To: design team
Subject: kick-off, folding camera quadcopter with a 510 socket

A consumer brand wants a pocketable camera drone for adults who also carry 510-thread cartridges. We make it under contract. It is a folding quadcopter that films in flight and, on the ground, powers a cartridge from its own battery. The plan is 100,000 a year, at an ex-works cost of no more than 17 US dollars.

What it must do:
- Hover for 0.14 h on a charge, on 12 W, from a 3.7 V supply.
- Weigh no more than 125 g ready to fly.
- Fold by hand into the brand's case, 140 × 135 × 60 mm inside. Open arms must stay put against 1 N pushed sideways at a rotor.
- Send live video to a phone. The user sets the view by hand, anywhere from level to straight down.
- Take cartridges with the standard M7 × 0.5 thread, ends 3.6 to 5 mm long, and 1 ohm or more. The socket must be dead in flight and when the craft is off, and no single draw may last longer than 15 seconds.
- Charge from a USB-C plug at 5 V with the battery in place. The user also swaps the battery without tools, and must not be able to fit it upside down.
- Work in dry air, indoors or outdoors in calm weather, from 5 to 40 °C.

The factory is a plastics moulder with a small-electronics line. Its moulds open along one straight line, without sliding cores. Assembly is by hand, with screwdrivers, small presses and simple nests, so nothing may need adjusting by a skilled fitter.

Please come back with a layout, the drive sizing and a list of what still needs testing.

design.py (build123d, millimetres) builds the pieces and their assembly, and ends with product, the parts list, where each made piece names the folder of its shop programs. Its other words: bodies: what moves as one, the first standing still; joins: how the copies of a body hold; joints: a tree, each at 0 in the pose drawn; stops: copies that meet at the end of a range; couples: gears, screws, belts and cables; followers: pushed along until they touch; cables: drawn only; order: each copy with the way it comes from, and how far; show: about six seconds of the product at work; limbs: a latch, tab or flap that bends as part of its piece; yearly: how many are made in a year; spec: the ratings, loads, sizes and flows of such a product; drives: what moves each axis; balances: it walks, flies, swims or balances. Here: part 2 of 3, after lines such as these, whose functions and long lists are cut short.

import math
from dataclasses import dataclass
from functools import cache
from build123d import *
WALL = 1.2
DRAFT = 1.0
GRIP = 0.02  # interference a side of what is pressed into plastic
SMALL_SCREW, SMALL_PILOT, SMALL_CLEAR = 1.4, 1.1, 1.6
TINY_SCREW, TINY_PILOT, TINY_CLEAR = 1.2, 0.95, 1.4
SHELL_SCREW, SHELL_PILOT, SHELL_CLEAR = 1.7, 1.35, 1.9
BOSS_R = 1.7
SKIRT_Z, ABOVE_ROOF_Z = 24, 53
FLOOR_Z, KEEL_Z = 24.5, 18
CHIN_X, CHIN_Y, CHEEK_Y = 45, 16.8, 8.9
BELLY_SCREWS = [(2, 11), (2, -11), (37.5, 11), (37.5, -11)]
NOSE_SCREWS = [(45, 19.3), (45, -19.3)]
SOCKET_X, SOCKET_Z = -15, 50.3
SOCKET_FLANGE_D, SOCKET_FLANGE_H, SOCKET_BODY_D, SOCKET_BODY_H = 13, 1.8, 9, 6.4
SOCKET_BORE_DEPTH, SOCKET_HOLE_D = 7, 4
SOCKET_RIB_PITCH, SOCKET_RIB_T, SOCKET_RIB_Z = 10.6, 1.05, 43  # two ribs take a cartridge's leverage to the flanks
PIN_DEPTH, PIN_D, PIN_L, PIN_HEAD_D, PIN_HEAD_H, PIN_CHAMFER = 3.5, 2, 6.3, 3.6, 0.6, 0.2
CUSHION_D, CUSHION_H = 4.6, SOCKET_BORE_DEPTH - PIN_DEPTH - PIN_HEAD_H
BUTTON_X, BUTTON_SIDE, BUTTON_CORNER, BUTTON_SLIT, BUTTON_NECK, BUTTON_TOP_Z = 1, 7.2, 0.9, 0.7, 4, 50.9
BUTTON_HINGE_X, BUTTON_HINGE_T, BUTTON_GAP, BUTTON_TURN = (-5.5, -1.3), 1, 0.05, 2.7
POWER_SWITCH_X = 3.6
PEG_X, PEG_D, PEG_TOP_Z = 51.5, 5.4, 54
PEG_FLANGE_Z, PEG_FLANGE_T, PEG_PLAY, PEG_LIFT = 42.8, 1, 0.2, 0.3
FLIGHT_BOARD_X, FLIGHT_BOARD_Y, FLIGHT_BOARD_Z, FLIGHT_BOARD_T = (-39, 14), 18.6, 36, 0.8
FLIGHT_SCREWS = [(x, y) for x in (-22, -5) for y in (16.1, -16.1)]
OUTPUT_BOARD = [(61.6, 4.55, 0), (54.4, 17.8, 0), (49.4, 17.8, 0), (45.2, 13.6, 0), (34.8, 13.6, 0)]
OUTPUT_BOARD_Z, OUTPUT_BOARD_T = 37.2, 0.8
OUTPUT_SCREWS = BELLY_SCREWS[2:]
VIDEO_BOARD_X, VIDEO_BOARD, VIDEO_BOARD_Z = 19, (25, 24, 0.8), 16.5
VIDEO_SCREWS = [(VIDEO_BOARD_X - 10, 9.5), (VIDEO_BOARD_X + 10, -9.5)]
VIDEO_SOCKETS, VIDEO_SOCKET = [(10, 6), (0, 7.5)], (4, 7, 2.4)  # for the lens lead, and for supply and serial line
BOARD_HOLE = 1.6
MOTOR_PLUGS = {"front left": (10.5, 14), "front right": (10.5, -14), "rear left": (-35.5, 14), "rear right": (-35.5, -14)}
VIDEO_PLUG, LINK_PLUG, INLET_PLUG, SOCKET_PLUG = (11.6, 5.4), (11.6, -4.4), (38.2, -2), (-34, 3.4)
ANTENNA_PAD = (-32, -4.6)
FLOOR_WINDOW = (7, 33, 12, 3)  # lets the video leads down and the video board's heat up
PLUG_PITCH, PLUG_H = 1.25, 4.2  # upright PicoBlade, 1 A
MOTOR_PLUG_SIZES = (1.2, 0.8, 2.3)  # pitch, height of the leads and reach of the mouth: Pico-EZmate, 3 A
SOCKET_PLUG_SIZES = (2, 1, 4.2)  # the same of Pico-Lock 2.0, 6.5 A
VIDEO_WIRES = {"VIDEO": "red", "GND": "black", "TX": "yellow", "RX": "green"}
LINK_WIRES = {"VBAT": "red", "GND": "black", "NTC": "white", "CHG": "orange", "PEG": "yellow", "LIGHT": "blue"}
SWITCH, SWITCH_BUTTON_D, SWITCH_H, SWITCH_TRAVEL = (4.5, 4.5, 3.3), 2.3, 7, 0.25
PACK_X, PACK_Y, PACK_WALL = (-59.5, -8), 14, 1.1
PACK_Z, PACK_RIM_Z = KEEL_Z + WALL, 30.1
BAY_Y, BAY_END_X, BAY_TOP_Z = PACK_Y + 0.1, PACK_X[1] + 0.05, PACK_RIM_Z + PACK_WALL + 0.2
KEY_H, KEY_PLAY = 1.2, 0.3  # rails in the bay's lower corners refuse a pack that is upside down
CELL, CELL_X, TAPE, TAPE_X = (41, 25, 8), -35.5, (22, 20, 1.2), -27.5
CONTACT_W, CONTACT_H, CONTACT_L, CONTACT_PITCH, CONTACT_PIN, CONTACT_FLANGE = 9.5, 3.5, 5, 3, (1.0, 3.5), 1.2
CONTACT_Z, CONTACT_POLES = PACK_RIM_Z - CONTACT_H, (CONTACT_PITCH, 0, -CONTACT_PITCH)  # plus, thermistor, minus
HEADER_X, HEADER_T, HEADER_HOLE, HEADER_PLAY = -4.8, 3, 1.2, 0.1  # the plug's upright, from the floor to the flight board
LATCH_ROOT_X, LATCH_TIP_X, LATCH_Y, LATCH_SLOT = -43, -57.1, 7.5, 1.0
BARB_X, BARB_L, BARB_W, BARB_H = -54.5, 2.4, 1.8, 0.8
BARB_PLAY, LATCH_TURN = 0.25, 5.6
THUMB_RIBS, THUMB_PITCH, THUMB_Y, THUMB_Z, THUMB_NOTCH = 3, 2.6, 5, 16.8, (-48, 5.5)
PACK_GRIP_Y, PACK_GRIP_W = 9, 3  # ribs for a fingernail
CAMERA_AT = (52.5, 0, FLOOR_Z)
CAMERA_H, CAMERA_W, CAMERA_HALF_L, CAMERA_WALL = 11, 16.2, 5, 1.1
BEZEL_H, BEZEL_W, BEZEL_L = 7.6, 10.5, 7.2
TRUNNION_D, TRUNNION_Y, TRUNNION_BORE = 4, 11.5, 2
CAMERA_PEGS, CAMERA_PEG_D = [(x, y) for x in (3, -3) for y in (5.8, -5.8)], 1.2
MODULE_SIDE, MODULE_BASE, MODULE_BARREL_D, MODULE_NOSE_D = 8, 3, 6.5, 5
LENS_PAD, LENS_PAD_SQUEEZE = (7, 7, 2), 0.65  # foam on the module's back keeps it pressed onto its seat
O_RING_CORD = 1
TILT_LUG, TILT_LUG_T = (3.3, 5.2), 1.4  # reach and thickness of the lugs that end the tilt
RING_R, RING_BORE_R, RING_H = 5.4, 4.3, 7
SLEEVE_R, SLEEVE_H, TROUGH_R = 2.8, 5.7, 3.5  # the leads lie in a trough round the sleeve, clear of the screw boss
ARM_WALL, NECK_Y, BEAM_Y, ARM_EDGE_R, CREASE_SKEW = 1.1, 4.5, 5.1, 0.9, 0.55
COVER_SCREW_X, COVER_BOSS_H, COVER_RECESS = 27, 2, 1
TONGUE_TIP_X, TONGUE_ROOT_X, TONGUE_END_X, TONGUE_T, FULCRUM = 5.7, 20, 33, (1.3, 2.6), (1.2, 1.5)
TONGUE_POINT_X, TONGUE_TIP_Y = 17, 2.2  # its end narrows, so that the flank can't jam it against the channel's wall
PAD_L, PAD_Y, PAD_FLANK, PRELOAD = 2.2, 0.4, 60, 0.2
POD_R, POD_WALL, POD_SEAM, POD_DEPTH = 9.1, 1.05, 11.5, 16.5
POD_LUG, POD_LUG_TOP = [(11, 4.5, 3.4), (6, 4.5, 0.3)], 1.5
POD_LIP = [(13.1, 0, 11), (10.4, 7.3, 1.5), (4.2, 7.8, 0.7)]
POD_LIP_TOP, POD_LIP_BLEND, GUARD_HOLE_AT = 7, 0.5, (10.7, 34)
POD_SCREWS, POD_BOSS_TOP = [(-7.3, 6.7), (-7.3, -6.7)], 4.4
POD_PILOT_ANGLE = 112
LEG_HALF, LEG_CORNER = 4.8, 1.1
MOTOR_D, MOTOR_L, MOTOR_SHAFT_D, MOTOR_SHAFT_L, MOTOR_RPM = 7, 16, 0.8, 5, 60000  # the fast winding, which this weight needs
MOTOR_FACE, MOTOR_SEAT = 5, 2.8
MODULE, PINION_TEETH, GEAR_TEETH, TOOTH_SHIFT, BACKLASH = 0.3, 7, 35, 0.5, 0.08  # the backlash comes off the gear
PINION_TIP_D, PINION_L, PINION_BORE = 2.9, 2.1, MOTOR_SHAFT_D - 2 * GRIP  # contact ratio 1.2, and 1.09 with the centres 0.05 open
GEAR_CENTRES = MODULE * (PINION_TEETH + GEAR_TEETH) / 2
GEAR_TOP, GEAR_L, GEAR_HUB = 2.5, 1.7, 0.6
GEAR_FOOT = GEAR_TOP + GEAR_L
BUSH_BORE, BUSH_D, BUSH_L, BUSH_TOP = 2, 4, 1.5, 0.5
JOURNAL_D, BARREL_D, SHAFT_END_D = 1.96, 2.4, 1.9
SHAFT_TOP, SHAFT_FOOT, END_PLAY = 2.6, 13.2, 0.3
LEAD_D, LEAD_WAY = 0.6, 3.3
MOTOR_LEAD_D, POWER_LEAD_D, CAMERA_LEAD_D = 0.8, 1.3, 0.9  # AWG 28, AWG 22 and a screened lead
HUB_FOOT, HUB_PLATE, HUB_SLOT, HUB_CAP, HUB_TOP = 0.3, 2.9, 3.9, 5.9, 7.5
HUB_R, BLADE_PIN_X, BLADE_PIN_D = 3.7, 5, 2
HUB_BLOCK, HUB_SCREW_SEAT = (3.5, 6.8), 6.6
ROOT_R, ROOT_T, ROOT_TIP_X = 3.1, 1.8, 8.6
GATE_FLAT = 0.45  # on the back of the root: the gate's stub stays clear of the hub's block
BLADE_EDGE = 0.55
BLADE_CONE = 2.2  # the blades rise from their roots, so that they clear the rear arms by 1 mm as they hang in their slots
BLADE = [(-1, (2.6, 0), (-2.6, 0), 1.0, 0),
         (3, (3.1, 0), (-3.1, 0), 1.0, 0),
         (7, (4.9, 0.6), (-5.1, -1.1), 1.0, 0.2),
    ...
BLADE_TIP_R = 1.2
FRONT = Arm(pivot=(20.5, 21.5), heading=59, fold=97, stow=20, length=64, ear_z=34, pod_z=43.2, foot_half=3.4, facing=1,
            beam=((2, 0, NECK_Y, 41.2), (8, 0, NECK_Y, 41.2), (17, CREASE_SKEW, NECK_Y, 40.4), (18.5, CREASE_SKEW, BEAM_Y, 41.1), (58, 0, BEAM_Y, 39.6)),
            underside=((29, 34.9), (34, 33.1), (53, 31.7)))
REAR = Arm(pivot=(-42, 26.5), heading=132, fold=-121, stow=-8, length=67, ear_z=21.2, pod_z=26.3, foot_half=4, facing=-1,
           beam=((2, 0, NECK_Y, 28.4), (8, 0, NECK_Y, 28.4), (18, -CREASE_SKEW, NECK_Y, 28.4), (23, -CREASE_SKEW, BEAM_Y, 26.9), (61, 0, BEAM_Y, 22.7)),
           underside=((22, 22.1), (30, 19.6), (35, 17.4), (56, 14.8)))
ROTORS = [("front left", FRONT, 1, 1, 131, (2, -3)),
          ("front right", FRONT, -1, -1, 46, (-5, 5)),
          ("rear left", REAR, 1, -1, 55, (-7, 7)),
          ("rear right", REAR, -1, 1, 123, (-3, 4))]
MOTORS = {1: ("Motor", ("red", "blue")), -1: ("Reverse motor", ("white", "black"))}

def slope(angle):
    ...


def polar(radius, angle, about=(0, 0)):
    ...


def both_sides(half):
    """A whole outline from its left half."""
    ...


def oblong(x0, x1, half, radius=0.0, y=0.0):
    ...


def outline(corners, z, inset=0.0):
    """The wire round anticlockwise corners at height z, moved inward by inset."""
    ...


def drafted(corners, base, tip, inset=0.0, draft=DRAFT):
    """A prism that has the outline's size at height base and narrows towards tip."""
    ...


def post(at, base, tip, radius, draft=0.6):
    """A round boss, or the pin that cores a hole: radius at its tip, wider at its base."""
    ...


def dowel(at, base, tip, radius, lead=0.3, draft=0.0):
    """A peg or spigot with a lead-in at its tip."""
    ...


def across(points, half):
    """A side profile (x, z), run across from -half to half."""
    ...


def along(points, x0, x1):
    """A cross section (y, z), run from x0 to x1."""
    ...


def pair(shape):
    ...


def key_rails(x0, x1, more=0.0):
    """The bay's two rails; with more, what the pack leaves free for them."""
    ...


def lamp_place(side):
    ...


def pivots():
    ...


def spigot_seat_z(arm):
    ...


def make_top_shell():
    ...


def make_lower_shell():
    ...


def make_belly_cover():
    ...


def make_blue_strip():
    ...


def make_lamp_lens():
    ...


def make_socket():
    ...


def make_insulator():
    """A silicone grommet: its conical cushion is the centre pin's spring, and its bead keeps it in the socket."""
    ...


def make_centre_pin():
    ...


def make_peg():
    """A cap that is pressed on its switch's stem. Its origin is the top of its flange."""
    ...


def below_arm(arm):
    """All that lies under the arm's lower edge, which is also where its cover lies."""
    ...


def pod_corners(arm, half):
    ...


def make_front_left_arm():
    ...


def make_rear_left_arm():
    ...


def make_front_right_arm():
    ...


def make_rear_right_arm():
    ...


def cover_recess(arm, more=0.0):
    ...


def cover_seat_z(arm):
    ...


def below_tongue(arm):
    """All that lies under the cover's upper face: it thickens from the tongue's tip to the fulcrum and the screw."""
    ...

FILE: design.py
def arm_cover(arm):
    """The floor of the channel with its detent tongue, the pod's cup and the leg."""
    rotor, motor = (arm.length, 0), (arm.length + GEAR_CENTRES, 0)
    cup_z, motor_z = arm.pod_z - POD_DEPTH, arm.pod_z - MOTOR_FACE - MOTOR_L
    square = lambda half: oblong(motor[0] - half, motor[0] + half, half, LEG_CORNER)
    narrow, wide, flare = NECK_Y - ARM_WALL - 0.15, BEAM_Y - ARM_WALL - 0.08, arm.beam[3][0] + 3
    with BuildPart() as strip:
        add(drafted(both_sides([(arm.length - 5, wide, 0), (flare + 1, wide, 0), (flare, narrow, 0), (TONGUE_POINT_X, narrow, 0),
                                (TONGUE_TIP_X, TONGUE_TIP_Y, 0.6)]), 0, arm.pod_z, draft=0))
        add(below_tongue(arm), mode=Mode.INTERSECT)
        add(below_arm(arm), mode=Mode.SUBTRACT)
        add([cover_recess(arm), post((COVER_SCREW_X, 0), arm.neck_z - 3, arm.pod_z, TINY_CLEAR / 2, 0)], mode=Mode.SUBTRACT)
        base = PAD_Y + (arm.neck_z - arm.ear_z) / slope(PAD_FLANK)
        add(along([(PAD_Y, arm.ear_z), (base, arm.neck_z), (-base, arm.neck_z), (-PAD_Y, arm.ear_z)], TONGUE_TIP_X + 0.1, TONGUE_TIP_X + 0.1 + PAD_L))
    with BuildPart() as lip:  # socket for a propeller guard
        add(drafted(pod_corners(arm, POD_LIP), arm.seam_z, arm.pod_z - POD_LIP_TOP))
        fillet(lip.edges().group_by(Axis.Z)[-1], POD_LIP_BLEND)
        add(post(rotor, arm.pod_z, arm.seam_z, POD_R + 0.1, DRAFT), mode=Mode.SUBTRACT)
        add(drafted(pod_corners(arm, POD_LUG), arm.seam_z, arm.pod_z, -0.12, -DRAFT), mode=Mode.SUBTRACT)
        split(bisect_by=Plane((arm.length + 6.5, 0, arm.seam_z), z_dir=(1, 0, -0.02)))
        for side in (1, -1):
            add(post(polar(GUARD_HOLE_AT[0], side * GUARD_HOLE_AT[1], rotor), arm.pod_z, arm.pod_z - POD_LIP_TOP - 1, 0.45, 0), mode=Mode.SUBTRACT)
    with BuildPart() as cover:
        add(post(rotor, arm.seam_z, cup_z, POD_R - 0.09, DRAFT))
        fillet(cover.edges().sort_by(Axis.Z)[0], 0.8)
        add(drafted(pod_corners(arm, POD_LIP), arm.seam_z, cup_z))
        for x, y in POD_SCREWS:
            add(post((arm.length + x, y), arm.seam_z, cup_z, BOSS_R))
        add(strip.part)
        add(post(rotor, arm.pod_z, cup_z + POD_WALL, POD_R - POD_WALL - 0.1, DRAFT), mode=Mode.SUBTRACT)
        add(lip.part)
        add(Solid.make_loft([outline(square(LEG_HALF), cup_z + 0.5), outline(square(arm.foot_half), 0)], ruled=True))
        add(drafted(square(LEG_HALF - 0.1), cup_z + 0.5, arm.seam_z))  # motor sleeve
        add(post(rotor, cup_z + 0.5, arm.seam_z, BUSH_D / 2 + 1.1))  # bearing tower
        for side in (1, -1):  # two lugs and the motor centre the pod
            lug = drafted(oblong(POD_R - POD_WALL - 1, POD_R - POD_WALL + 1, 1.5), cup_z + 0.5, arm.seam_z + 1.2, draft=0.6)
            lug = lug.moved(Location((*rotor, 0), (0, 0, side * POD_PILOT_ANGLE)))
            add(lug & (post(rotor, cup_z, arm.seam_z, POD_R - 0.5, 0) + post(rotor, arm.seam_z, arm.seam_z + 2, POD_R - POD_WALL - 0.14, 2)))
        add(post(motor, motor_z + MOTOR_SEAT, motor_z, MOTOR_D / 2 - GRIP, 0), mode=Mode.SUBTRACT)
        add(post(motor, arm.pod_z, motor_z + MOTOR_SEAT, MOTOR_D / 2 - GRIP, 0.55), mode=Mode.SUBTRACT)
        add(Solid.make_cone(arm.foot_half - 1.1, MOTOR_D / 2 - 0.55, motor_z - WALL, Plane((*motor, WALL))), mode=Mode.SUBTRACT)
        for side in (1, -1):
            groove = drafted(oblong(0, MOTOR_D / 2 + 1.05, 0.65, 0.4), motor_z - LEAD_WAY, arm.seam_z + 1, draft=-0.6)
            add(groove.moved(Location((*motor, 0), (0, 0, side * 135))), mode=Mode.SUBTRACT)
        add(post(rotor, arm.pod_z, arm.seam_z - BUSH_L, BUSH_D / 2 - GRIP, 0), mode=Mode.SUBTRACT)
        add(drafted(oblong(arm.length, motor[0], 0.9), arm.seam_z - BUSH_L, arm.pod_z, draft=0), mode=Mode.SUBTRACT)
        add(post(rotor, arm.pod_z, arm.pod_z - SHAFT_FOOT - 0.6, BUSH_BORE / 2 + 0.35, 0), mode=Mode.SUBTRACT)
        for x, y in POD_SCREWS:
            add(post((arm.length + x, y), cup_z, arm.seam_z, SMALL_CLEAR / 2 - 0.03), mode=Mode.SUBTRACT)
    return cover.part


@cache
def make_front_arm_cover():
    return arm_cover(FRONT)


@cache
def make_rear_arm_cover():
    return arm_cover(REAR)


def gear_outline(teeth, shift, tip_r, backlash=0.0):
    """Involute teeth of 20 degrees; the first points along +x."""
    pressure, pitch_r = math.radians(20), MODULE * teeth / 2
    base_r, root_r = pitch_r * math.cos(pressure), pitch_r - MODULE * (1.25 - shift)
    involute = lambda angle: math.tan(angle) - angle
    thick = MODULE * (math.pi / 2 + 2 * shift * math.tan(pressure)) - backlash
    half = lambda r: math.degrees(thick / (2 * pitch_r) + involute(pressure) - involute(math.acos(min(base_r / r, 1))))
    radii = [base_r + (tip_r - base_r) * k / 4 for k in range(5)]
    edges = []
    for k in range(teeth):
        middle, pitch = 360 * k / teeth, 360 / teeth
        rising, falling = ([polar(r, middle + way * half(r)) for r in radii] for way in (-1, 1))
        feet = [polar(root_r, middle + turn) for turn in (-half(base_r), half(base_r), pitch - half(base_r))]
        edges += [Edge.make_line(feet[0], rising[0]), Edge.make_spline(rising), Edge.make_line(rising[-1], falling[-1]),
                  Edge.make_spline(falling[::-1]), Edge.make_line(falling[0], feet[1]), Edge.make_line(feet[1], feet[2])]
    return Face(Wire(edges))


@cache
def make_pinion():
    with BuildPart() as pinion:
        extrude(gear_outline(PINION_TEETH, TOOTH_SHIFT, PINION_TIP_D / 2), PINION_L, (0, 0, 1))
        Hole(PINION_BORE / 2)
    return pinion.part


@cache
def make_rotor_gear():
    with BuildPart() as gear:
        extrude(gear_outline(GEAR_TEETH, -TOOTH_SHIFT, MODULE * (GEAR_TEETH / 2 + 1 - TOOTH_SHIFT), BACKLASH), GEAR_L, (0, 0, 1))
        Cylinder(BARREL_D / 2 + 1, GEAR_HUB, align=(Align.CENTER, Align.CENTER, Align.MAX))
        Hole(BARREL_D / 2 - GRIP)
    return gear.part


SHAFT_PROFILE = [(0, -SHAFT_FOOT), (JOURNAL_D / 2 - 0.2, -SHAFT_FOOT), (JOURNAL_D / 2, 0.2 - SHAFT_FOOT), (JOURNAL_D / 2, -POD_SEAM), (BARREL_D / 2, -POD_SEAM),
                 (BARREL_D / 2, -BUSH_TOP - BUSH_L - END_PLAY), (JOURNAL_D / 2, -BUSH_TOP - BUSH_L - END_PLAY), (JOURNAL_D / 2, HUB_FOOT), (SHAFT_END_D / 2, HUB_FOOT),
                 (SHAFT_END_D / 2, SHAFT_TOP - 0.2), (SHAFT_END_D / 2 - 0.2, SHAFT_TOP), (0, SHAFT_TOP)]


@cache
def make_rotor_shaft():
    with BuildPart() as shaft:
        with BuildSketch(Plane.XZ):
            Polygon(*SHAFT_PROFILE, align=None)
        revolve(axis=Axis.Z)
    return shaft.part


@cache
def make_hub():
    with BuildPart() as hub:
        with BuildSketch(Plane.XY.offset(HUB_PLATE)):
            SlotCenterToCenter(2 * BLADE_PIN_X, 2 * HUB_R)
        extrude(amount=HUB_SLOT - HUB_PLATE)
        add(post((0, 0), HUB_PLATE, HUB_FOOT, HUB_R - 0.15, DRAFT))
        with BuildSketch(Plane.XY.offset(HUB_SLOT)):  # block that stops the blades
            RectangleRounded(*HUB_BLOCK, 0.3)
        extrude(amount=HUB_CAP - HUB_SLOT)
        for x in (BLADE_PIN_X, -BLADE_PIN_X):
            add(post((x, 0), HUB_SLOT, HUB_TOP - 0.6, BLADE_PIN_D / 2, 0))
        chamfer(hub.edges().group_by(Axis.Z)[-1], 0.25)
        add(post((0, 0), HUB_FOOT, SHAFT_TOP, SHAFT_END_D / 2 - GRIP, 0), mode=Mode.SUBTRACT)
        Hole(SMALL_PILOT / 2)
    return hub.part


@cache
def make_hub_cap():
    with BuildPart() as cap:
        with BuildSketch(Plane.XY.offset(HUB_CAP)):
            SlotCenterToCenter(2 * BLADE_PIN_X, 2 * HUB_R)
        extrude(amount=HUB_TOP - HUB_CAP)
        fillet(cap.edges().group_by(Axis.Z)[-1], 0.6)
        with Locations((0, 0, HUB_TOP)):
            CounterBoreHole(SMALL_CLEAR / 2, 1.9, HUB_TOP - HUB_SCREW_SEAT)
            with GridLocations(2 * BLADE_PIN_X, 0, 2, 1):
                CounterSinkHole(BLADE_PIN_D / 2 + 0.1, 1.6, counter_sink_angle=130)
    return cap.part


def blade_rows():
    """The rows of BLADE, lifted by the cone."""
    rise = lambda x: max(x - ROOT_R, 0) * slope(BLADE_CONE)
    return [(x, *[(y, z + rise(x)) for y, z in (lead, trail)], *rest) for x, lead, trail, *rest in BLADE]


def blade_section(row):
    x, (lead_y, lead_z), (trail_y, trail_z), thickness, camber = row
    faces = [[(x, lead_y, lead_z + way * BLADE_EDGE / 2), (x, (lead_y + trail_y) / 2, (lead_z + trail_z) / 2 + 2 * camber + way * (thickness - BLADE_EDGE / 2)),
              (x, trail_y, trail_z + way * BLADE_EDGE / 2)] for way in (1, -1)]
    return Wire([Edge.make_bezier(*faces[0]), Edge.make_line(faces[0][2], faces[1][2]), Edge.make_bezier(*faces[1][::-1]), Edge.make_line(faces[1][0], faces[0][0])])


@cache
def make_anticlockwise_blade():
    tip_x, (tip_y, _) = BLADE[-1][:2]
    with BuildPart() as blade:
        add(Solid.make_loft([blade_section(row) for row in blade_rows()]))
        add(drafted(both_sides([(tip_x - 0.05, tip_y - 0.2, BLADE_TIP_R), (tip_x - 12, tip_y + 5, 0), (0.5, tip_y + 5, 0)]), -5, 5, draft=0), mode=Mode.INTERSECT)
        with BuildSketch(Plane.XY.offset(-ROOT_T / 2)):
            Circle(ROOT_R)
            Polygon(polar(ROOT_R, -72), (ROOT_TIP_X - 0.9, -1.2), (ROOT_TIP_X - 0.9, 1.2), polar(ROOT_R, 72), align=None)
            with Locations((ROOT_TIP_X - 1.25, 0)):
                Circle(1.25)
            with Locations((-ROOT_R, 0)):
                Rectangle(2 * GATE_FLAT, 2 * ROOT_R, mode=Mode.SUBTRACT)
        extrude(amount=ROOT_T)
        add(drafted([(ROOT_TIP_X + 0.9, 0, 0.5), (HUB_R + 0.3, 1.6, 0.3), (HUB_R + 0.3, -1.6, 0.3)], ROOT_T / 2, ROOT_T / 2 - 0.4, draft=0), mode=Mode.SUBTRACT)
        Hole(BLADE_PIN_D / 2 + 0.1)
    return blade.part


@cache
def make_clockwise_blade():
    with BuildPart() as blade:
        add(make_anticlockwise_blade().mirror(Plane.XZ))
    return blade.part


def camera_half():
    """Half of the camera's housing, open towards -z, with half of each trunnion."""
    plan = oblong(-CAMERA_H / 2, CAMERA_H / 2, CAMERA_W / 2, 2.6)
    with BuildPart() as room:
        add(drafted(plan, 0, CAMERA_HALF_L - CAMERA_WALL, CAMERA_WALL))
        fillet(room.edges().group_by(Axis.Z)[-1], 1)
    with BuildPart() as half:
        add(drafted(plan, 0, CAMERA_HALF_L))
        fillet(half.edges().group_by(Axis.Z)[-1], 2)
        Cylinder(TRUNNION_D / 2, 2 * TRUNNION_Y, rotation=(90, 0, 0))
        split(bisect_by=Plane.XY)
        add(room.part, mode=Mode.SUBTRACT)
        Cylinder(TRUNNION_BORE / 2, 2 * TRUNNION_Y, rotation=(90, 0, 0), mode=Mode.SUBTRACT)
        for at in CAMERA_PEGS:
            add(post(at, CAMERA_HALF_L - CAMERA_WALL, 0, BOSS_R))
    return half.part


@cache
def make_camera_front():
    with BuildPart() as front:
        add(camera_half())
        add(drafted(oblong(-BEZEL_H / 2, BEZEL_H / 2, BEZEL_W / 2, 1.6), CAMERA_HALF_L - 0.5, BEZEL_L, draft=3))
        add(drafted(oblong(-BEZEL_H / 2, BEZEL_H / 2, BEZEL_W / 2, 1.6), BEZEL_L, BEZEL_L - 0.8, 1.05, 3), mode=Mode.SUBTRACT)
        Hole(MODULE_NOSE_D / 2 + 0.05)
        for at in CAMERA_PEGS:
            add(post(at, 0, 2.5, CAMERA_PEG_D / 2 + 0.06, 0), mode=Mode.SUBTRACT)
    return front.part


@cache
def make_camera_back():
    with BuildPart() as back:
        add(camera_half())
        for at in CAMERA_PEGS:
            add(dowel(at, 0, -2.2, CAMERA_PEG_D / 2, 0.15))
        add(pair(drafted(oblong(*TILT_LUG, 0.9, y=CHEEK_Y - 1.05), 0, TILT_LUG_T, draft=0)))
        for y in (2.5, -2.5):  # ribs that press the lens module's pad
            add(drafted(oblong(-3, 3, 0.6, y=y), CAMERA_HALF_L - 0.8, MODULE_BASE / 2 + LENS_PAD[2] - LENS_PAD_SQUEEZE))
    return back.part


def pack_plan():
    return both_sides([(PACK_X[1], PACK_Y, 1.5), (PACK_X[0] + 2.5, PACK_Y, 1.5), (PACK_X[0], PACK_Y - 3, 1.5)])


def contact_notch():
    return drafted(oblong(PACK_X[1] - 2, PACK_X[1] + 30, CONTACT_W / 2), CONTACT_Z, PACK_RIM_Z + 1, draft=-0.6)


def latch_slot():
    """The cut that frees the clip's tongue on three sides."""
    tongue = drafted(oblong(LATCH_TIP_X, LATCH_ROOT_X + 1, LATCH_Y), PACK_Z, PACK_Z + PACK_WALL + 0.1, draft=0)
    return drafted(oblong(LATCH_TIP_X - LATCH_SLOT, LATCH_ROOT_X, LATCH_Y + LATCH_SLOT, 0.4), PACK_Z, PACK_Z + PACK_WALL + 0.1, draft=0) - tongue


def pack_room(wall=PACK_WALL):
    """The tub's outer body without a wall; with one, the room inside it."""
    return drafted(pack_plan(), PACK_RIM_Z, PACK_Z + wall, wall, 0.6).cut(*key_rails(-90, 0, KEY_PLAY + wall * math.sqrt(2)))


@cache
def make_battery_tub():
    barb = across([(BARB_X, PACK_Z), (BARB_X, PACK_Z - BARB_H), (BARB_X + 0.5, PACK_Z - BARB_H), (BARB_X + BARB_L, PACK_Z)], BARB_W / 2)
    with BuildPart() as tub:
        add(pack_room(0))
        add(pack_room(), mode=Mode.SUBTRACT)
        add([contact_notch(), latch_slot()], mode=Mode.SUBTRACT)
        add(pair(drafted(oblong(PACK_X[0] + 0.15, PACK_X[0] + 1.35, PACK_GRIP_W / 2, y=PACK_GRIP_Y), PACK_Z, KEEL_Z)))
        for y in (CONTACT_PITCH, -CONTACT_PITCH):  # ribs under the socket, and behind it
            add(drafted(oblong(PACK_X[1] - CONTACT_L - 1.2, PACK_X[1] - CONTACT_L - 0.02, 0.65, y=y), CONTACT_Z + 2, PACK_Z + 0.5, draft=-0.6))
            add(drafted(oblong(PACK_X[1] - CONTACT_L - 0.5, PACK_X[1] - 0.5, 0.55, y=y), PACK_Z + 0.5, CONTACT_Z, draft=0.6))
        add(pair(barb.moved(Location((0, LATCH_Y - BARB_W / 2, 0)))))
        for k in range(THUMB_RIBS):
            x = LATCH_TIP_X + 0.1 + k * THUMB_PITCH
            add(drafted(oblong(x, x + PACK_WALL, THUMB_Y, 0.4), PACK_Z, THUMB_Z))
    return tub.part


@cache
def make_battery_lid():
    stop_z = PACK_Z + PACK_WALL + (LATCH_ROOT_X - LATCH_TIP_X) * slope(LATCH_TURN)
    with BuildPart() as lid:
        add(drafted(pack_plan(), PACK_RIM_Z, PACK_RIM_Z + PACK_WALL, draft=3))
        add(drafted(pack_plan(), PACK_RIM_Z, PACK_RIM_Z - 0.6, PACK_WALL + 0.05, 3))  # spigot that locates it
        add(drafted(pack_plan(), PACK_RIM_Z - 0.6, PACK_RIM_Z, PACK_WALL + 0.95, 3), mode=Mode.SUBTRACT)
        add(drafted(oblong(PACK_X[1] - CONTACT_L, PACK_X[1], CONTACT_W / 2 + CONTACT_FLANGE + 0.2), PACK_RIM_Z - 1, PACK_RIM_Z, draft=0), mode=Mode.SUBTRACT)
        add(drafted(oblong(LATCH_TIP_X - 0.5, LATCH_TIP_X + 0.8, 2.5), PACK_RIM_Z, stop_z, draft=0.6))  # stops the clip short of the cell
    return lid.part


def board(corners, thickness, holes, pin_holes=()):
    with BuildPart() as plate:
        with BuildSketch():
            Polygon(*[corner[:2] for corner in corners], align=None)
            with Locations(*holes):
                Circle(BOARD_HOLE / 2, mode=Mode.SUBTRACT)
            for at in pin_holes:
                with Locations(at):
                    Circle(HEADER_HOLE / 2, mode=Mode.SUBTRACT)
        extrude(amount=thickness)
    return plate.part


FLIGHT_BOARD = both_sides([(FLIGHT_BOARD_X[1], FLIGHT_BOARD_Y - 1.5, 0), (FLIGHT_BOARD_X[1] - 1.5, FLIGHT_BOARD_Y, 0), (FLIGHT_BOARD_X[0], FLIGHT_BOARD_Y, 0)])


@cache
def make_flight_board():
    return board(FLIGHT_BOARD, FLIGHT_BOARD_T, FLIGHT_SCREWS, [(HEADER_X, y) for y in CONTACT_POLES])


@cache
def make_output_board():
    return board(both_sides(OUTPUT_BOARD), OUTPUT_BOARD_T, OUTPUT_SCREWS)


# Bought parts
ON_TOP, BENEATH = (Align.CENTER, Align.CENTER, Align.MIN), (Align.CENTER, Align.CENTER, Align.MAX)


@cache
def make_screw(d, length):
    """Pan-head tapping screw with a cross recess."""
    with BuildPart() as screw:
        with BuildSketch(Plane.XZ):
            Polygon((0, -length), (0.15, -length), (d / 2, 0.8 * d - length), (d / 2, 0), (0.95 * d, 0), (0.95 * d, 0.48 * d), (0.67 * d, 0.83 * d), (0, 0.83 * d), align=None)
        revolve(axis=Axis.Z)
        with Locations((0, 0, 0.83 * d)), PolarLocations(0, 2, 0, 180):
            Box(d, 0.25 * d, 0.8 * d, mode=Mode.SUBTRACT)
    return screw.part


def make_motor_can():
    with BuildPart() as can:
        Cylinder(MOTOR_D / 2, MOTOR_L, align=BENEATH)
        fillet(can.edges().group_by(Axis.Z)[-1], 0.4)
        Cylinder(1.25, 0.4, align=ON_TOP)
        with Locations((0, 0, -MOTOR_L)):
            Cylinder(MOTOR_D / 2 - 0.5, 0.4, align=ON_TOP, mode=Mode.SUBTRACT)
        with Locations((0, 0, 0.4)):
            Hole(MOTOR_SHAFT_D / 2 + 0.03, MOTOR_L - 1.5)
    return can.part


def make_motor_shaft():
    with BuildPart() as shaft:
        with Locations((0, 0, MOTOR_SHAFT_L)):
            Cylinder(MOTOR_SHAFT_D / 2, MOTOR_SHAFT_L + MOTOR_L - 3, align=BENEATH)
        chamfer(shaft.edges().group_by(Axis.Z)[-1], 0.1)
    return shaft.part


def make_bush():
    with BuildPart() as bush:
        Cylinder(BUSH_D / 2, BUSH_L, align=BENEATH)
        chamfer(bush.edges().filter_by(GeomType.CIRCLE), 0.15)
        Hole(BUSH_BORE / 2)
    return bush.part


def make_o_ring():
    with BuildPart() as ring:
        Torus((TRUNNION_D + O_RING_CORD) / 2, O_RING_CORD / 2)
    return ring.part


def make_lens_module():
    with BuildPart() as module:
        Box(MODULE_SIDE, MODULE_SIDE, MODULE_BASE)
        Cylinder(MODULE_BARREL_D / 2, CAMERA_HALF_L - CAMERA_WALL, align=ON_TOP)
        Cylinder(MODULE_NOSE_D / 2, BEZEL_L - 0.6, align=ON_TOP)
        with Locations((0, 0, BEZEL_L - 0.6)):
            Cone(0.8, 1.7, 0.5, align=BENEATH, mode=Mode.SUBTRACT)
    return module.part


def make_lens_pad():
    with BuildPart() as pad:
        Box(*LENS_PAD, align=BENEATH)
    return pad.part


def make_video_board():
    with BuildPart() as video:
        Box(*VIDEO_BOARD, align=ON_TOP)
        with Locations(*[(x - VIDEO_BOARD_X, y) for x, y in VIDEO_SCREWS]):
            Hole(BOARD_HOLE / 2)
        with Locations((-2, -3, VIDEO_BOARD[2])):
            Box(13, 12, 1.8, align=ON_TOP)  # radio under its shield
        with Locations(*[(*at, VIDEO_BOARD[2]) for at in VIDEO_SOCKETS]):
            Box(*VIDEO_SOCKET, align=ON_TOP)
    return video.part


def make_cell():
    with BuildPart() as cell:
        Box(*CELL, align=ON_TOP)
        fillet(cell.edges(), 1.5)
    return cell.part


def make_cell_tape():
    with BuildPart() as tape:
        Box(*TAPE, align=ON_TOP)
    return tape.part


def contact_pins():
    d, length = CONTACT_PIN
    return [Solid.make_cylinder(d / 2, length, Plane((0, y, CONTACT_H / 2), z_dir=(-1, 0, 0))) for y in CONTACT_POLES]


def make_battery_plug():
    """A right-angle header: its tails are soldered into the flight board, and its foot stands in a slot of the floor."""
    x, foot, top = HEADER_X - BAY_END_X, FLOOR_Z - CONTACT_Z, FLIGHT_BOARD_Z - CONTACT_Z
    with BuildPart() as plug:
        with Locations((x, 0, foot)):
            Box(HEADER_T, CONTACT_W, top - foot, align=ON_TOP)
        chamfer(plug.edges().group_by(Axis.Z)[0], 0.3)
        Box(x, CONTACT_W, CONTACT_H, align=(Align.MIN, Align.CENTER, Align.MIN))
        add(contact_pins())
        with Locations(*[(x, y, top) for y in CONTACT_POLES]):
            Cylinder(CONTACT_PIN[0] / 2, FLIGHT_BOARD_T + 1, align=ON_TOP)
    return plug.part


def make_battery_socket():
    """Its flanges lie behind the tub's wall, and the lid keeps it down."""
    with BuildPart() as socket:
        Box(CONTACT_L, CONTACT_W, CONTACT_H, align=(Align.MAX, Align.CENTER, Align.MIN))
        with Locations((-PACK_WALL - 0.05, 0, 0)):
            Box(CONTACT_FLANGE, CONTACT_W + 2 * CONTACT_FLANGE, CONTACT_H, align=(Align.MAX, Align.CENTER, Align.MIN))
        add(contact_pins(), mode=Mode.SUBTRACT)
    return socket.part


def make_switch_base():
    with BuildPart() as base:
        Box(*SWITCH, align=ON_TOP)
        with Locations((0, 0, SWITCH[2])):
            Hole(SWITCH_BUTTON_D / 2 + 0.05, 0.6 + SWITCH_TRAVEL)
    return base.part


def make_switch_button():
    with BuildPart() as button:
        with Locations((0, 0, SWITCH_H)):
            Cylinder(SWITCH_BUTTON_D / 2, SWITCH_H - SWITCH[2] + 0.6, align=BENEATH)
    return button.part


# Where things stand
def arm_place(arm, side):
    return Location((arm.pivot[0], side * arm.pivot[1], 0), (0, 0, side * arm.heading))


def pod_place(arm, side, x=0.0, z=0.0, turn=0.0):
    return arm_place(arm, side) * Location((arm.length + x, 0, arm.pod_z + z), (0, 0, turn))


def hub_place(arm, side, heading):
    return pod_place(arm, side, turn=heading - side * arm.heading)


def blade_places(hand):
    """At rest a blade hangs as far as its root's play in the slot lets it."""
    droop = Rot(0, math.degrees((HUB_CAP - HUB_SLOT - ROOT_T) / (2 * HUB_R)), 0)
    return [hub_place(arm, side, heading + 180 * k) * Location((BLADE_PIN_X, 0, (HUB_SLOT + HUB_CAP) / 2), (0, 0, swing[k])) * droop
            for _, arm, side, way, heading, swing in ROTORS if way == hand for k in (0, 1)]


def motor_places(hand):
    return [pod_place(arm, side, GEAR_CENTRES, -MOTOR_FACE) for _, arm, side, way, *_ in ROTORS if way == hand]


def from_below(at, z):
    return Location((*at, z), (180, 0, 0))


PODS = [(arm, side) for _, arm, side, *_ in ROTORS]
HUBS = [hub_place(arm, side, heading) for _, arm, side, _, heading, *_ in ROTORS]
CAMERA_PLACE = Location(CAMERA_AT, (0, 90, 0))
FLIGHT_TOP_Z, OUTPUT_TOP_Z = FLIGHT_BOARD_Z + FLIGHT_BOARD_T, OUTPUT_BOARD_Z + OUTPUT_BOARD_T

SWITCH_PLACES = [Pos(POWER_SWITCH_X, 0, FLIGHT_TOP_Z), Pos(PEG_X, 0, OUTPUT_TOP_Z)]
INSULATOR_Z = SOCKET_Z + SOCKET_FLANGE_H - SOCKET_BORE_DEPTH
CELL_Z = PACK_Z + PACK_WALL + TAPE[2]

if __name__ == "__main__":
    can, spindle, bush, o_ring, switch, button = make_motor_can(), make_motor_shaft(), make_bush(), make_o_ring(), make_switch_base(), make_switch_button()
    shell_screw, pod_screw, hub_screw = make_screw(SHELL_SCREW, 6), make_screw(SMALL_SCREW, 8), make_screw(SMALL_SCREW, 3.5)
    assembly = Compound(children=[
        Location() * make_lower_shell(),  # Lower shell-1
        Location() * make_top_shell(),  # Top shell-1
        Location() * make_belly_cover(),  # Belly cover-1
        Location() * make_blue_strip(),  # Blue strip-1
        *[lamp_place(side) * make_lamp_lens() for side in (1, -1)],  # Headlamp lens
        Pos(SOCKET_X, 0, SOCKET_Z) * make_socket(),  # Socket-1
        Pos(SOCKET_X, 0, INSULATOR_Z) * make_insulator(),  # Insulator-1
        Pos(SOCKET_X, 0, INSULATOR_Z + CUSHION_H) * make_centre_pin(),  # Centre pin-1
        Pos(PEG_X, 0, PEG_FLANGE_Z) * make_peg(),  # Peg-1
        Pos(0, 0, FLIGHT_BOARD_Z) * make_flight_board(),  # Flight board-1
        Pos(0, 0, OUTPUT_BOARD_Z) * make_output_board(),  # Output board-1
        *[place * switch for place in SWITCH_PLACES],  # Switch
        *[place * button for place in SWITCH_PLACES],  # Switch button
        Pos(VIDEO_BOARD_X, 0, VIDEO_BOARD_Z) * make_video_board(),  # Video board-1
        CAMERA_PLACE * make_camera_front(),  # Camera front-1
        CAMERA_PLACE * Rot(0, 180, 0) * make_camera_back(),  # Camera back-1
        CAMERA_PLACE * make_lens_module(),  # Lens module-1
        CAMERA_PLACE * Pos(0, 0, -MODULE_BASE / 2) * make_lens_pad(),  # Lens pad-1
        *[Pos(CAMERA_AT) * Pos(0, side * (CAMERA_W / 2 + CHEEK_Y) / 2, 0) * Rot(90, 0, 0) * o_ring for side in (1, -1)],  # Friction ring
        Location() * make_battery_tub(),  # Battery tub-1
        Location() * make_battery_lid(),  # Battery lid-1
        Pos(CELL_X, 0, CELL_Z) * make_cell(),  # Cell-1
        Pos(TAPE_X, 0, CELL_Z - TAPE[2]) * make_cell_tape(),  # Cell tape-1
        Pos(PACK_X[1], 0, CONTACT_Z) * make_battery_socket(),  # Battery socket-1
        Pos(BAY_END_X, 0, CONTACT_Z) * make_battery_plug(),  # Battery plug-1
        arm_place(FRONT, 1) * make_front_left_arm(),  # Front left arm-1
        arm_place(FRONT, -1) * make_front_right_arm(),  # Front right arm-1
        arm_place(REAR, 1) * make_rear_left_arm(),  # Rear left arm-1
        arm_place(REAR, -1) * make_rear_right_arm(),  # Rear right arm-1
        *[arm_place(FRONT, side) * make_front_arm_cover() for side in (1, -1)],  # Front arm cover
        *[arm_place(REAR, side) * make_rear_arm_cover() for side in (1, -1)],  # Rear arm cover
        *[place * can for place in motor_places(1)],  # Motor can
        *[place * spindle for place in motor_places(1)],  # Motor shaft
        *[place * can for place in motor_places(-1)],  # Reverse motor can
        *[place * spindle for place in motor_places(-1)],  # Reverse motor shaft
        *[pod_place(*pod, GEAR_CENTRES, -GEAR_FOOT, 180 - 180 / PINION_TEETH) * make_pinion() for pod in PODS],  # Pinion
        *[pod_place(*pod, 0, -GEAR_FOOT) * make_rotor_gear() for pod in PODS],  # Rotor gear
        *[pod_place(*pod) * make_rotor_shaft() for pod in PODS],  # Rotor shaft
        *[pod_place(*pod, 0, -depth) * bush for depth in (BUSH_TOP, POD_SEAM) for pod in PODS],  # Bush
        *[place * make_hub() for place in HUBS],  # Hub
        *[place * make_hub_cap() for place in HUBS],  # Hub cap
        *[place * make_anticlockwise_blade() for place in blade_places(1)],  # Anticlockwise blade
        *[place * make_clockwise_blade() for place in blade_places(-1)],  # Clockwise blade
        *[place * Pos(0, 0, HUB_SCREW_SEAT) * hub_screw for place in HUBS],  # Hub screw
        *[pod_place(*pod) * from_below(at, -POD_DEPTH) * pod_screw for pod in PODS for at in POD_SCREWS],  # Pod screw
        *[arm_place(arm, side) * from_below((COVER_SCREW_X, 0), cover_seat_z(arm)) * make_screw(TINY_SCREW, 3.5) for arm, side in PODS],  # Cover screw
        *[from_below(at, spigot_seat_z(arm) - 1) * shell_screw for arm, _, at in pivots()],  # Shell screw
        *[from_below(at, FRONT.ear_z - WALL) * shell_screw for at in NOSE_SCREWS],  # Shell screw
        *[from_below(at, FLOOR_Z - WALL) * shell_screw for at in BELLY_SCREWS],  # Shell screw
        *[Pos(*at, FLIGHT_TOP_Z) * make_screw(SMALL_SCREW, 4) for at in FLIGHT_SCREWS],  # Board screw
        *[Pos(*at, OUTPUT_TOP_Z) * make_screw(SMALL_SCREW, 4) for at in OUTPUT_SCREWS],  # Board screw
        *[Pos(*at, VIDEO_BOARD_Z + VIDEO_BOARD[2]) * make_screw(SMALL_SCREW, 4) for at in VIDEO_SCREWS],  # Board screw
    ])

GREY, BLACK = "#8e9196 plastic", "#2b2c2f plastic"


def made(folder, material, finish, **more):
    return {"folder": folder, "material": material, "finish": finish, **more}


MOTOR, REVERSE_MOTOR = (f"coreless motor 7 x 16, shaft 0.8, 3.7 V, {MOTOR_RPM} rpm, 0.6 ohm, {turn} at the shaft end, {plus} lead plus, {minus} lead minus"
                        for turn, (_, (plus, minus)) in (("clockwise", MOTORS[1]), ("anticlockwise", MOTORS[-1])))
TACT = "tactile switch 4.5 x 4.5 x 7, surface mount, 2 N"
PIECES = {
    "Lower shell": made("lower_shell", "ABS", GREY),
    "Top shell": made("top_shell", "ABS", GREY),
    "Belly cover": made("belly_cover", "ABS", BLACK),
    "Blue strip": made("blue_strip", "PC", "#0a6fc2 plastic"),
    "Headlamp lens": made("headlamp_lens", "PC", "clear"),
    "Socket": made("socket", "brass C360", "nickel"),  # bright nickel, which takes solder
    "Insulator": made("insulator", "silicone", "black rubber"),
    "Centre pin": made("centre_pin", "brass C260", "nickel"),
    "Peg": made("peg", "acetal (POM)", "white plastic"),
    "Flight board": made("flight_board", "FR4", "green"),
    "Output board": made("output_board", "FR4", "green"),
    "Camera front": made("camera_front", "ABS", BLACK),
    "Camera back": made("camera_back", "ABS", BLACK),
    "Battery tub": made("battery_tub", "ABS", GREY),
    "Battery lid": made("battery_lid", "ABS", GREY),
    "Front left arm": made("front_left_arm", "ABS", GREY),
    "Front right arm": made("front_right_arm", "ABS", GREY),
    "Rear left arm": made("rear_left_arm", "ABS", GREY),
    "Rear right arm": made("rear_right_arm", "ABS", GREY),
    "Front arm cover": made("front_arm_cover", "ABS", GREY),
    "Rear arm cover": made("rear_arm_cover", "ABS", GREY),
    "Pinion": made("pinion", "PA6", "white plastic"),
    "Rotor gear": made("rotor_gear", "acetal (POM)", "black plastic"),
    "Rotor shaft": made("rotor_shaft", "stainless steel 304", "steel"),
    "Hub": made("hub", "PA6", BLACK),
    "Hub cap": made("hub_cap", "PA6", BLACK),
    "Anticlockwise blade": made("anticlockwise_blade", "PA6", BLACK),
    "Clockwise blade": made("clockwise_blade", "PA6", BLACK),
    "Motor can": {"bought": MOTOR, "material": "steel, nickel plated", "finish": "nickel", "grams": 2.7},
    "Motor shaft": {"bought": MOTOR, "material": "stainless steel", "finish": "steel", "grams": 0.07},
    "Reverse motor can": {"bought": REVERSE_MOTOR, "material": "steel, nickel plated", "finish": "nickel", "grams": 2.7},
    "Reverse motor shaft": {"bought": REVERSE_MOTOR, "material": "stainless steel", "finish": "steel", "grams": 0.07},
    "Bush": {"bought": "sintered bronze bush 2 x 4 x 1.5, oiled", "material": "sintered bronze", "finish": "bronze", "grams": 0.09},
    "Switch": {"bought": TACT, "material": "LCP, steel cover", "finish": "steel", "grams": 0.13},
    "Switch button": {"bought": TACT, "material": "LCP", "finish": "black plastic", "grams": 0.03},
    "Video board": {"bought": "Wi-Fi video transmitter module 25 x 24 with serial port, 3.7 V 1 W", "material": "FR4", "finish": "green", "grams": 2.2},
    "Lens module": {"bought": "camera module 8 x 8, 720p, with lens and lead", "material": "plastic and glass", "finish": "black plastic", "grams": 0.6},
    "Lens pad": {"bought": "self-adhesive foam pad 7 x 7 x 2", "material": "foam", "finish": "black", "grams": 0.01},
    "Friction ring": {"bought": "ORING 4x1", "material": "rubber NBR", "finish": "black rubber"},
    "Cell": {"bought": "lithium polymer pouch cell 802540, 3.7 V, 600 mAh, 25 C, with 10 A protection board and 10 k thermistor", "material": "foil pouch, lithium polymer", "finish": "silver foil", "grams": 15.5},
    "Cell tape": {"bought": "double-sided foam tape 22 x 20 x 1.2", "material": "foam", "finish": "white", "grams": 0.05},
    "Battery socket": {"bought": "battery connector socket with flanges, 3 poles, 3 mm pitch, 10 A", "material": "PA6 with brass contacts", "finish": "black plastic", "grams": 0.3},
    "Battery plug": {"bought": "battery connector plug, right-angle, through-hole, 3 poles, 3 mm pitch, 10 A", "material": "PA6 with brass contacts", "finish": "black plastic", "grams": 0.7},
    "Hub screw": {"bought": "TAPPING 1.4x3.5", "finish": "nickel"},
    "Pod screw": {"bought": "TAPPING 1.4x8"},
    "Cover screw": {"bought": "TAPPING 1.2x3.5"},
    "Board screw": {"bought": "TAPPING 1.4x4"},
    "Shell screw": {"bought": "TAPPING 1.7x6"},
}
UP, DOWN, AHEAD, BACK = [0, 0, 1], [0, 0, -1], [1, 0, 0], [-1, 0, 0]


def spot(place, *point):
    return [round(v, 3) for v in (place * Pos(*point)).position]


def way(place, *vector):
    return [round(v, 3) for v in ((place * Pos(*vector)).position - place.position).normalized()]


def put(copies, start=UP, travel=20):
    return {"put": copies if isinstance(copies, list) else [copies], "from": start, "travel": travel}


def lead(d, colour, points):
    """A wire through points (body, place, direction); without a body, a point lies in the fuselage."""
    return {"d": d, "finish": f"{colour} plastic", "through": [list(point) if len(point) == 3 else ["body", *point] for point in points]}


def arm_copies(k):
    """The copies of the k-th arm, in the order of ROTORS."""
    name, arm, _, hand, *_ = ROTORS[k]
    blade, before = ("Anticlockwise blade" if hand > 0 else "Clockwise blade"), sum(row[3] == hand for row in ROTORS[:k])
    copies = {piece: f"{piece}-{k + 1}" for piece in ("Pinion", "Rotor gear", "Rotor shaft", "Hub", "Hub cap", "Hub screw")}
    copies |= {f"Motor {part}": f"{MOTORS[hand][0]} {part}-{before + 1}" for part in ("can", "shaft")}
    return {**copies, "Arm": f"{name.capitalize()} arm-1", "Cover": f"{'Front' if arm is FRONT else 'Rear'} arm cover-{k % 2 + 1}",
            "Upper bush": f"Bush-{k + 1}", "Lower bush": f"Bush-{k + 5}", "Screws": [f"Cover screw-{k + 1}", *[f"Pod screw-{2 * k + n}" for n in (1, 2)]],
            "Blades": [f"{blade}-{2 * before + n}" for n in (1, 2)]}


def flat_plug(at, sizes, facing, pole):
    """A lead's contact in a plug that lies on the flight board, and where it leaves the mouth. Pole 1 is pad 1, the plus; -1 is pad 2."""
    pitch, height, reach = sizes
    return [[at[0] + facing * out, at[1] - facing * pole * pitch / 2, FLIGHT_TOP_Z + height] for out in (0, reach)]


def upright_plug(at, poles, pole):
    """Where a lead stands in an upright plug; pole 0 is pad 1, on the right."""
    return at[0], at[1] + (pole - (poles - 1) / 2) * PLUG_PITCH


# the way of a left arm's leads from the top of the ring to the plug: place and direction
LEAD_WAYS = {FRONT: [((21.5, 14.8, 43.9), (0.25, -1, 0)), ((22, 11.8, 40.8), (-0.15, -0.1, -1)), ((18, 12.8, 37.7), (-1, 0.4, -0.1))],
             REAR: [((-43.5, 20.3, 32.6), (-0.4, -0.8, 0.6)), ((-44.8, 16.3, 36), (0.1, -0.8, 0.6))]}


def motor_lead(name, arm, side, pole):
    """From the motor's plus (pole 1) or minus up its groove, along the channel, round the trough in the ring and up to its plug."""
    place, link, turn = arm_place(arm, side), f"{name} arm", side * math.copysign(1, arm.fold)
    motor = (arm.length + GEAR_CENTRES, 0)
    terminal, groove = Vector(*polar(1.8, pole * 15, motor)), Vector(*polar(4, pole * 135, motor))
    span, middle = groove - terminal, (groove + terminal) / 2
    foot_z, ring_z = arm.pod_z - MOTOR_FACE - MOTOR_L, arm.ring_z + 4 + 0.45 * pole
    inward = way(place, -1, 0, 0)
    points = [(link, spot(place, terminal.X, terminal.Y, foot_z + 0.1), DOWN),
              (link, spot(place, middle.X, middle.Y, foot_z - span.length / 2), way(place, *span)),
              *[(link, spot(place, groove.X, groove.Y, z), UP) for z in (foot_z + 0.1, arm.seam_z - 0.3)],
              (link, spot(place, arm.length - 0.5, pole * 3, arm.seam_z + 2.8), inward),
              *[(link, spot(place, x, pole * 2, z + 2.8), inward) for x, z in reversed(arm.underside[2:] if arm is REAR else arm.underside[1:])],
              (link, spot(place, COVER_SCREW_X, pole * 2.4, arm.boss_z + 1), way(place, -1, 0, 0.2)),
              (link, spot(place, TONGUE_ROOT_X, pole * 2.4, arm.neck_z + TONGUE_T[1] + 0.6), inward),
              (link, spot(place, RING_R + 0.6, turn * 0.6, ring_z), way(place, -1, turn * 0.15, 0)),
              (link, spot(place, *polar(TROUGH_R, turn * 50), ring_z), way(place, *polar(1, turn * 140), 0))]
    around = lambda angle, z: [*polar(TROUGH_R, side * angle, (arm.pivot[0], side * arm.pivot[1])), z]
    start = 180 if arm is FRONT else 0
    points += [("body", around(start, ring_z), [0, -side, 0]), ("body", around(270 + 8 * pole * arm.facing, arm.ring_z + RING_H), UP),
               *[("body", [x + 0.45 * pole, side * y, z], [u, side * v, w]) for (x, y, z), (u, v, w) in LEAD_WAYS[arm]]]
    return points + [("body", at, [-arm.facing, 0, 0]) for at in reversed(flat_plug(MOTOR_PLUGS[name], MOTOR_PLUG_SIZES, arm.facing, pole))]


def cell_lead(side):
    return [("battery", [CELL_X + CELL[0] / 2, side * 9.5, CELL_Z + CELL[2] / 2], [1, 0, 0.3]),
            ("battery", [PACK_X[1] - CONTACT_L + 1.6, side * CONTACT_W / 2, CONTACT_Z + CONTACT_H / 2], [-0.1, -side, 0.3])]


def thermistor_lead():
    return [("battery", [CELL_X + CELL[0] / 2, 0, CELL_Z + 2], AHEAD), ("battery", [PACK_X[1] - CONTACT_L + 1.2, 0, CONTACT_Z], UP)]


def link_lead(pole):
    """From the flight board over to the output board."""
    start, end = upright_plug(LINK_PLUG, len(LINK_WIRES), pole), upright_plug(INLET_PLUG, len(LINK_WIRES), pole)
    crest = OUTPUT_TOP_Z + PLUG_H + 3
    return [([*start, FLIGHT_TOP_Z], UP), ([*start, FLIGHT_TOP_Z + PLUG_H], UP), ([start[0] + 4, start[1], crest], AHEAD),
            ([end[0] - 3, end[1], crest], AHEAD), ([*end, OUTPUT_TOP_Z + PLUG_H], DOWN), ([*end, OUTPUT_TOP_Z], DOWN)]


def socket_lead(pole, end, heading):
    """It loops through the tail, so that it can be plugged in with the top shell lifted off."""
    contact, (x, y, z) = flat_plug(SOCKET_PLUG, SOCKET_PLUG_SIZES, -1, pole)
    bend, far = 3.2 * POWER_LEAD_D, x - 8
    return [(contact, BACK), ([x, y, z], BACK), ([far, y, z], BACK), ([far - bend, y, z + bend], UP), ([far, y, z + 2 * bend], AHEAD),
            ([SOCKET_X - 7.5, end[1] + 0.6, SOCKET_RIB_Z - 1.6], [1, -0.15, -0.05]), (end, heading)]


def video_lead(pole):
    """From the flight board down through the floor's window. It loops through the nose, so that it can be plugged in with the belly cover off."""
    (x, y), (_, end_y) = upright_plug(VIDEO_PLUG, len(VIDEO_WIRES), pole), upright_plug(VIDEO_SOCKETS[1], len(VIDEO_WIRES), pole)
    top, bend = FLIGHT_TOP_Z + PLUG_H, 5 * LEAD_D
    far = FLOOR_WINDOW[1] - bend
    return [([x, y, FLIGHT_TOP_Z], UP), ([x, y, top], UP), ([x + bend, y, top + bend], AHEAD), ([far, y, top + bend], AHEAD), ([far + bend, y, top], DOWN),
            ([far, y, top - bend], BACK), ([VIDEO_BOARD_X + bend, end_y, top - bend], BACK), ([VIDEO_BOARD_X, end_y, top - 2 * bend], DOWN),
            ([VIDEO_BOARD_X, end_y, VIDEO_BOARD_Z + VIDEO_BOARD[2] + VIDEO_SOCKET[2]], DOWN)]


def camera_lead():
    """Through the hollow left trunnion and the cheek to the video board."""
    x, _, z = CAMERA_AT
    socket_x, socket_y = VIDEO_SOCKETS[0]
    return [("camera", [x, MODULE_SIDE / 2, z], [0, 1, 0]), ([x, TRUNNION_Y - 1, z - 0.3], [0, 1, -0.15]), ([x - 3, TRUNNION_Y + 2.3, z - 1.9], [-1, 0, -0.2]),
            ([CHIN_X, 12.8, z - 3], [-1, -0.6, 0]), ([CHIN_X - 3, 8.5, z - 3.5], [-0.7, -0.7, 0]), ([CHIN_X - 7, socket_y, z - 4.5], [-1, 0, -0.3]),
            ([VIDEO_BOARD_X + socket_x + VIDEO_SOCKET[0] / 2, socket_y, VIDEO_BOARD_Z + VIDEO_BOARD[2] + VIDEO_SOCKET[2] / 2], BACK)]


def antenna():
    """A quarter wave of 2.4 GHz, laid into the tail."""
    x, y = ANTENNA_PAD
    return [([x, y, FLIGHT_TOP_Z], UP), ([x - 4, y, FLIGHT_TOP_Z + 4], BACK), ([x - 24.5, y, FLIGHT_TOP_Z + 4], BACK)]


BODIES = {"body": [],
          "camera": ["Camera front-1", "Camera back-1", "Lens module-1", "Lens pad-1", "Friction ring-1", "Friction ring-2"],
          "battery": ["Battery tub-1", "Battery lid-1", "Cell-1", "Cell tape-1", "Battery socket-1"],
          "power switch": ["Switch button-1"], "peg": ["Peg-1", "Switch button-2"]}
JOINS = [["Blue strip-1", "Top shell-1", "glue"], ["Headlamp lens-1", "Top shell-1", "glue"], ["Headlamp lens-2", "Top shell-1", "glue"],
         ["Socket-1", "Top shell-1", "press"],  # set in hot, so that the collar flows into its knurl and groove
         ["Insulator-1", "Socket-1", "snap"], ["Centre pin-1", "Insulator-1", "press"],
         ["Switch-1", "Flight board-1", "solder"], ["Switch-2", "Output board-1", "solder"], ["Battery plug-1", "Flight board-1", "solder"],
         ["Peg-1", "Switch button-2", "press"], ["Camera back-1", "Camera front-1", "glue"],
         ["Battery lid-1", "Battery tub-1", "weld"],  # ultrasonic
         ["Lens pad-1", "Lens module-1", "glue"],  # the pad's own adhesive
         ["Cell tape-1", "Battery tub-1", "glue"], ["Cell-1", "Cell tape-1", "glue"]]  # the tape's own adhesive
JOINTS = [{"name": "camera tilt", "type": "hinge", "on": "body", "moves": "camera", "at": list(CAMERA_AT), "axis": [0, 1, 0], "range": [0, 90],
           "holds_by": ["Friction ring-1", "Belly cover-1"]},
          {"name": "battery", "type": "slide", "on": "body", "moves": "battery", "at": [CELL_X, 0, CELL_Z], "axis": BACK, "range": [0, 55],
           "comes_out": True, "after": {"battery latch": LATCH_TURN}, "holds_by": ["Battery tub-1", "Lower shell-1"]},
          *[{"name": key, "type": "slide", "on": "body", "moves": key, "at": [x, 0, PEG_FLANGE_Z], "axis": DOWN, "range": [0, SWITCH_TRAVEL],
             "holds_by": [f"Switch button-{n}", f"Switch-{n}"]} for n, key, x in ((1, "power switch", POWER_SWITCH_X), (2, "peg", PEG_X))]]
BUTTON_REACH = BUTTON_SIDE / 2 + 0.1
LIMBS = [{"name": "battery latch", "of": "Battery tub-1", "box": [[LATCH_TIP_X - 0.3, -LATCH_Y - 0.3, THUMB_Z - 1], [LATCH_ROOT_X, LATCH_Y + 0.3, PACK_Z + PACK_WALL + 0.3]],
          "at": [LATCH_ROOT_X, 0, PACK_Z + PACK_WALL / 2], "axis": [0, 1, 0], "range": [0, LATCH_TURN]},
         {"name": "power button", "of": "Top shell-1", "box": [[BUTTON_X - BUTTON_REACH, -BUTTON_REACH, SOCKET_RIB_Z], [BUTTON_X + BUTTON_REACH, BUTTON_REACH, ABOVE_ROOF_Z]],
          "at": [BUTTON_X - BUTTON_REACH, 0, BUTTON_TOP_Z - BUTTON_HINGE_T / 2], "axis": [0, 1, 0], "range": [0, BUTTON_TURN]}]
STOPS = [{"joint": "camera tilt", "at": 0, "between": ["Camera back-1", "Lower shell-1"]}, {"joint": "camera tilt", "at": 90, "between": ["Camera back-1", "Belly cover-1"]}]
# A rotor hovers at 7000 rpm and 2.3 mN m. On a full cell it reaches FULL_RPM and 0.43 N: four lift 1.6 times the weight, and 1.3 times at 3.7 V.
# It has no payload: the socket is used on the ground.
FULL_RPM = 8800
TORQUE_PER_AMP, IDLE_AMPS, RATED_AMPS, PEAK_AMPS, GEAR_EFFICIENCY = 0.00058, 0.08, 1.3, 2, 0.9


def rotor_torque(amps):
    return round((amps - IDLE_AMPS) * TORQUE_PER_AMP * GEAR_TEETH / PINION_TEETH * GEAR_EFFICIENCY, 4)


FOLLOWERS = [{"joint": "power switch", "between": ["Switch button-1", "power button"], "toward": -1}]
COUPLES, DRIVES, ARM_STEPS, STOWED = [], [], [], {}

# Rails
#   cell: 3.7 V, from the pack through its 10 A connector into the flight board's planes; 8.4 A at most in flight, 4.3 A with the socket on
#   3.0 V, 0.05 A: from the flight board's regulator to its processor, gyro, barometer and radio
#   5 V, 0.3 A: from the USB-C receptacle to the output board's charger, which charges the cell through the link leads
#     and stops while the cell's thermistor is under 0 or over 45 C
# Loads and inputs
#   four motors, each 0.95 A in a hover, 1.5 A at full throttle and 2 A while the throttle ramps up: MOSFETs Q1 to Q4 of the flight board,
#     3 A plugs J3 to J6 with each motor's plus on pad 1, two leads through each arm; a shunt each, and all stop when one draws 2.5 A for 0.1 s
#   video board, 0.3 A, and its serial line: MOSFET Q5 of the flight board, plug J8, video leads; lens module: camera lead from the video board
#   510 socket, 1 ohm or more, 4.2 A at most: MOSFET Q6 of the flight board, 6.5 A plug J7, socket leads. Q7 and the peg's switch lie in series
#     in its gate, so it is dead unless the processor is on and allows it: motors stopped, 10 s at most, under 5 A in its shunt
#   headlamps, 0.03 A: MOSFET Q1 of the output board, worked by the processor; they and the peg's switch reach it through the link leads, plug J2
#   power switch, which stops motors, socket, video and lamps, and the two lamps of the blue strip: on the flight board; radio: antenna wire on J9
CABLES = [lead(POWER_LEAD_D, "red", cell_lead(1)), lead(POWER_LEAD_D, "black", cell_lead(-1)), lead(LEAD_D, "white", thermistor_lead()),
          lead(POWER_LEAD_D, "red", socket_lead(1, [SOCKET_X - PIN_D / 2, 0, INSULATOR_Z + CUSHION_H - PIN_L + 0.5], [1, -0.1, 0.2])),
          lead(POWER_LEAD_D, "black", socket_lead(-1, [SOCKET_X, 1 - SOCKET_BODY_D / 2, SOCKET_Z - SOCKET_BODY_H], [1, 0, 0.8])),
          *[lead(LEAD_D, colour, link_lead(pole)) for pole, colour in enumerate(LINK_WIRES.values())],
          *[lead(LEAD_D, colour, video_lead(pole)) for pole, colour in enumerate(VIDEO_WIRES.values())],
          lead(CAMERA_LEAD_D, "black", camera_lead()), lead(LEAD_D, "white", antenna())]
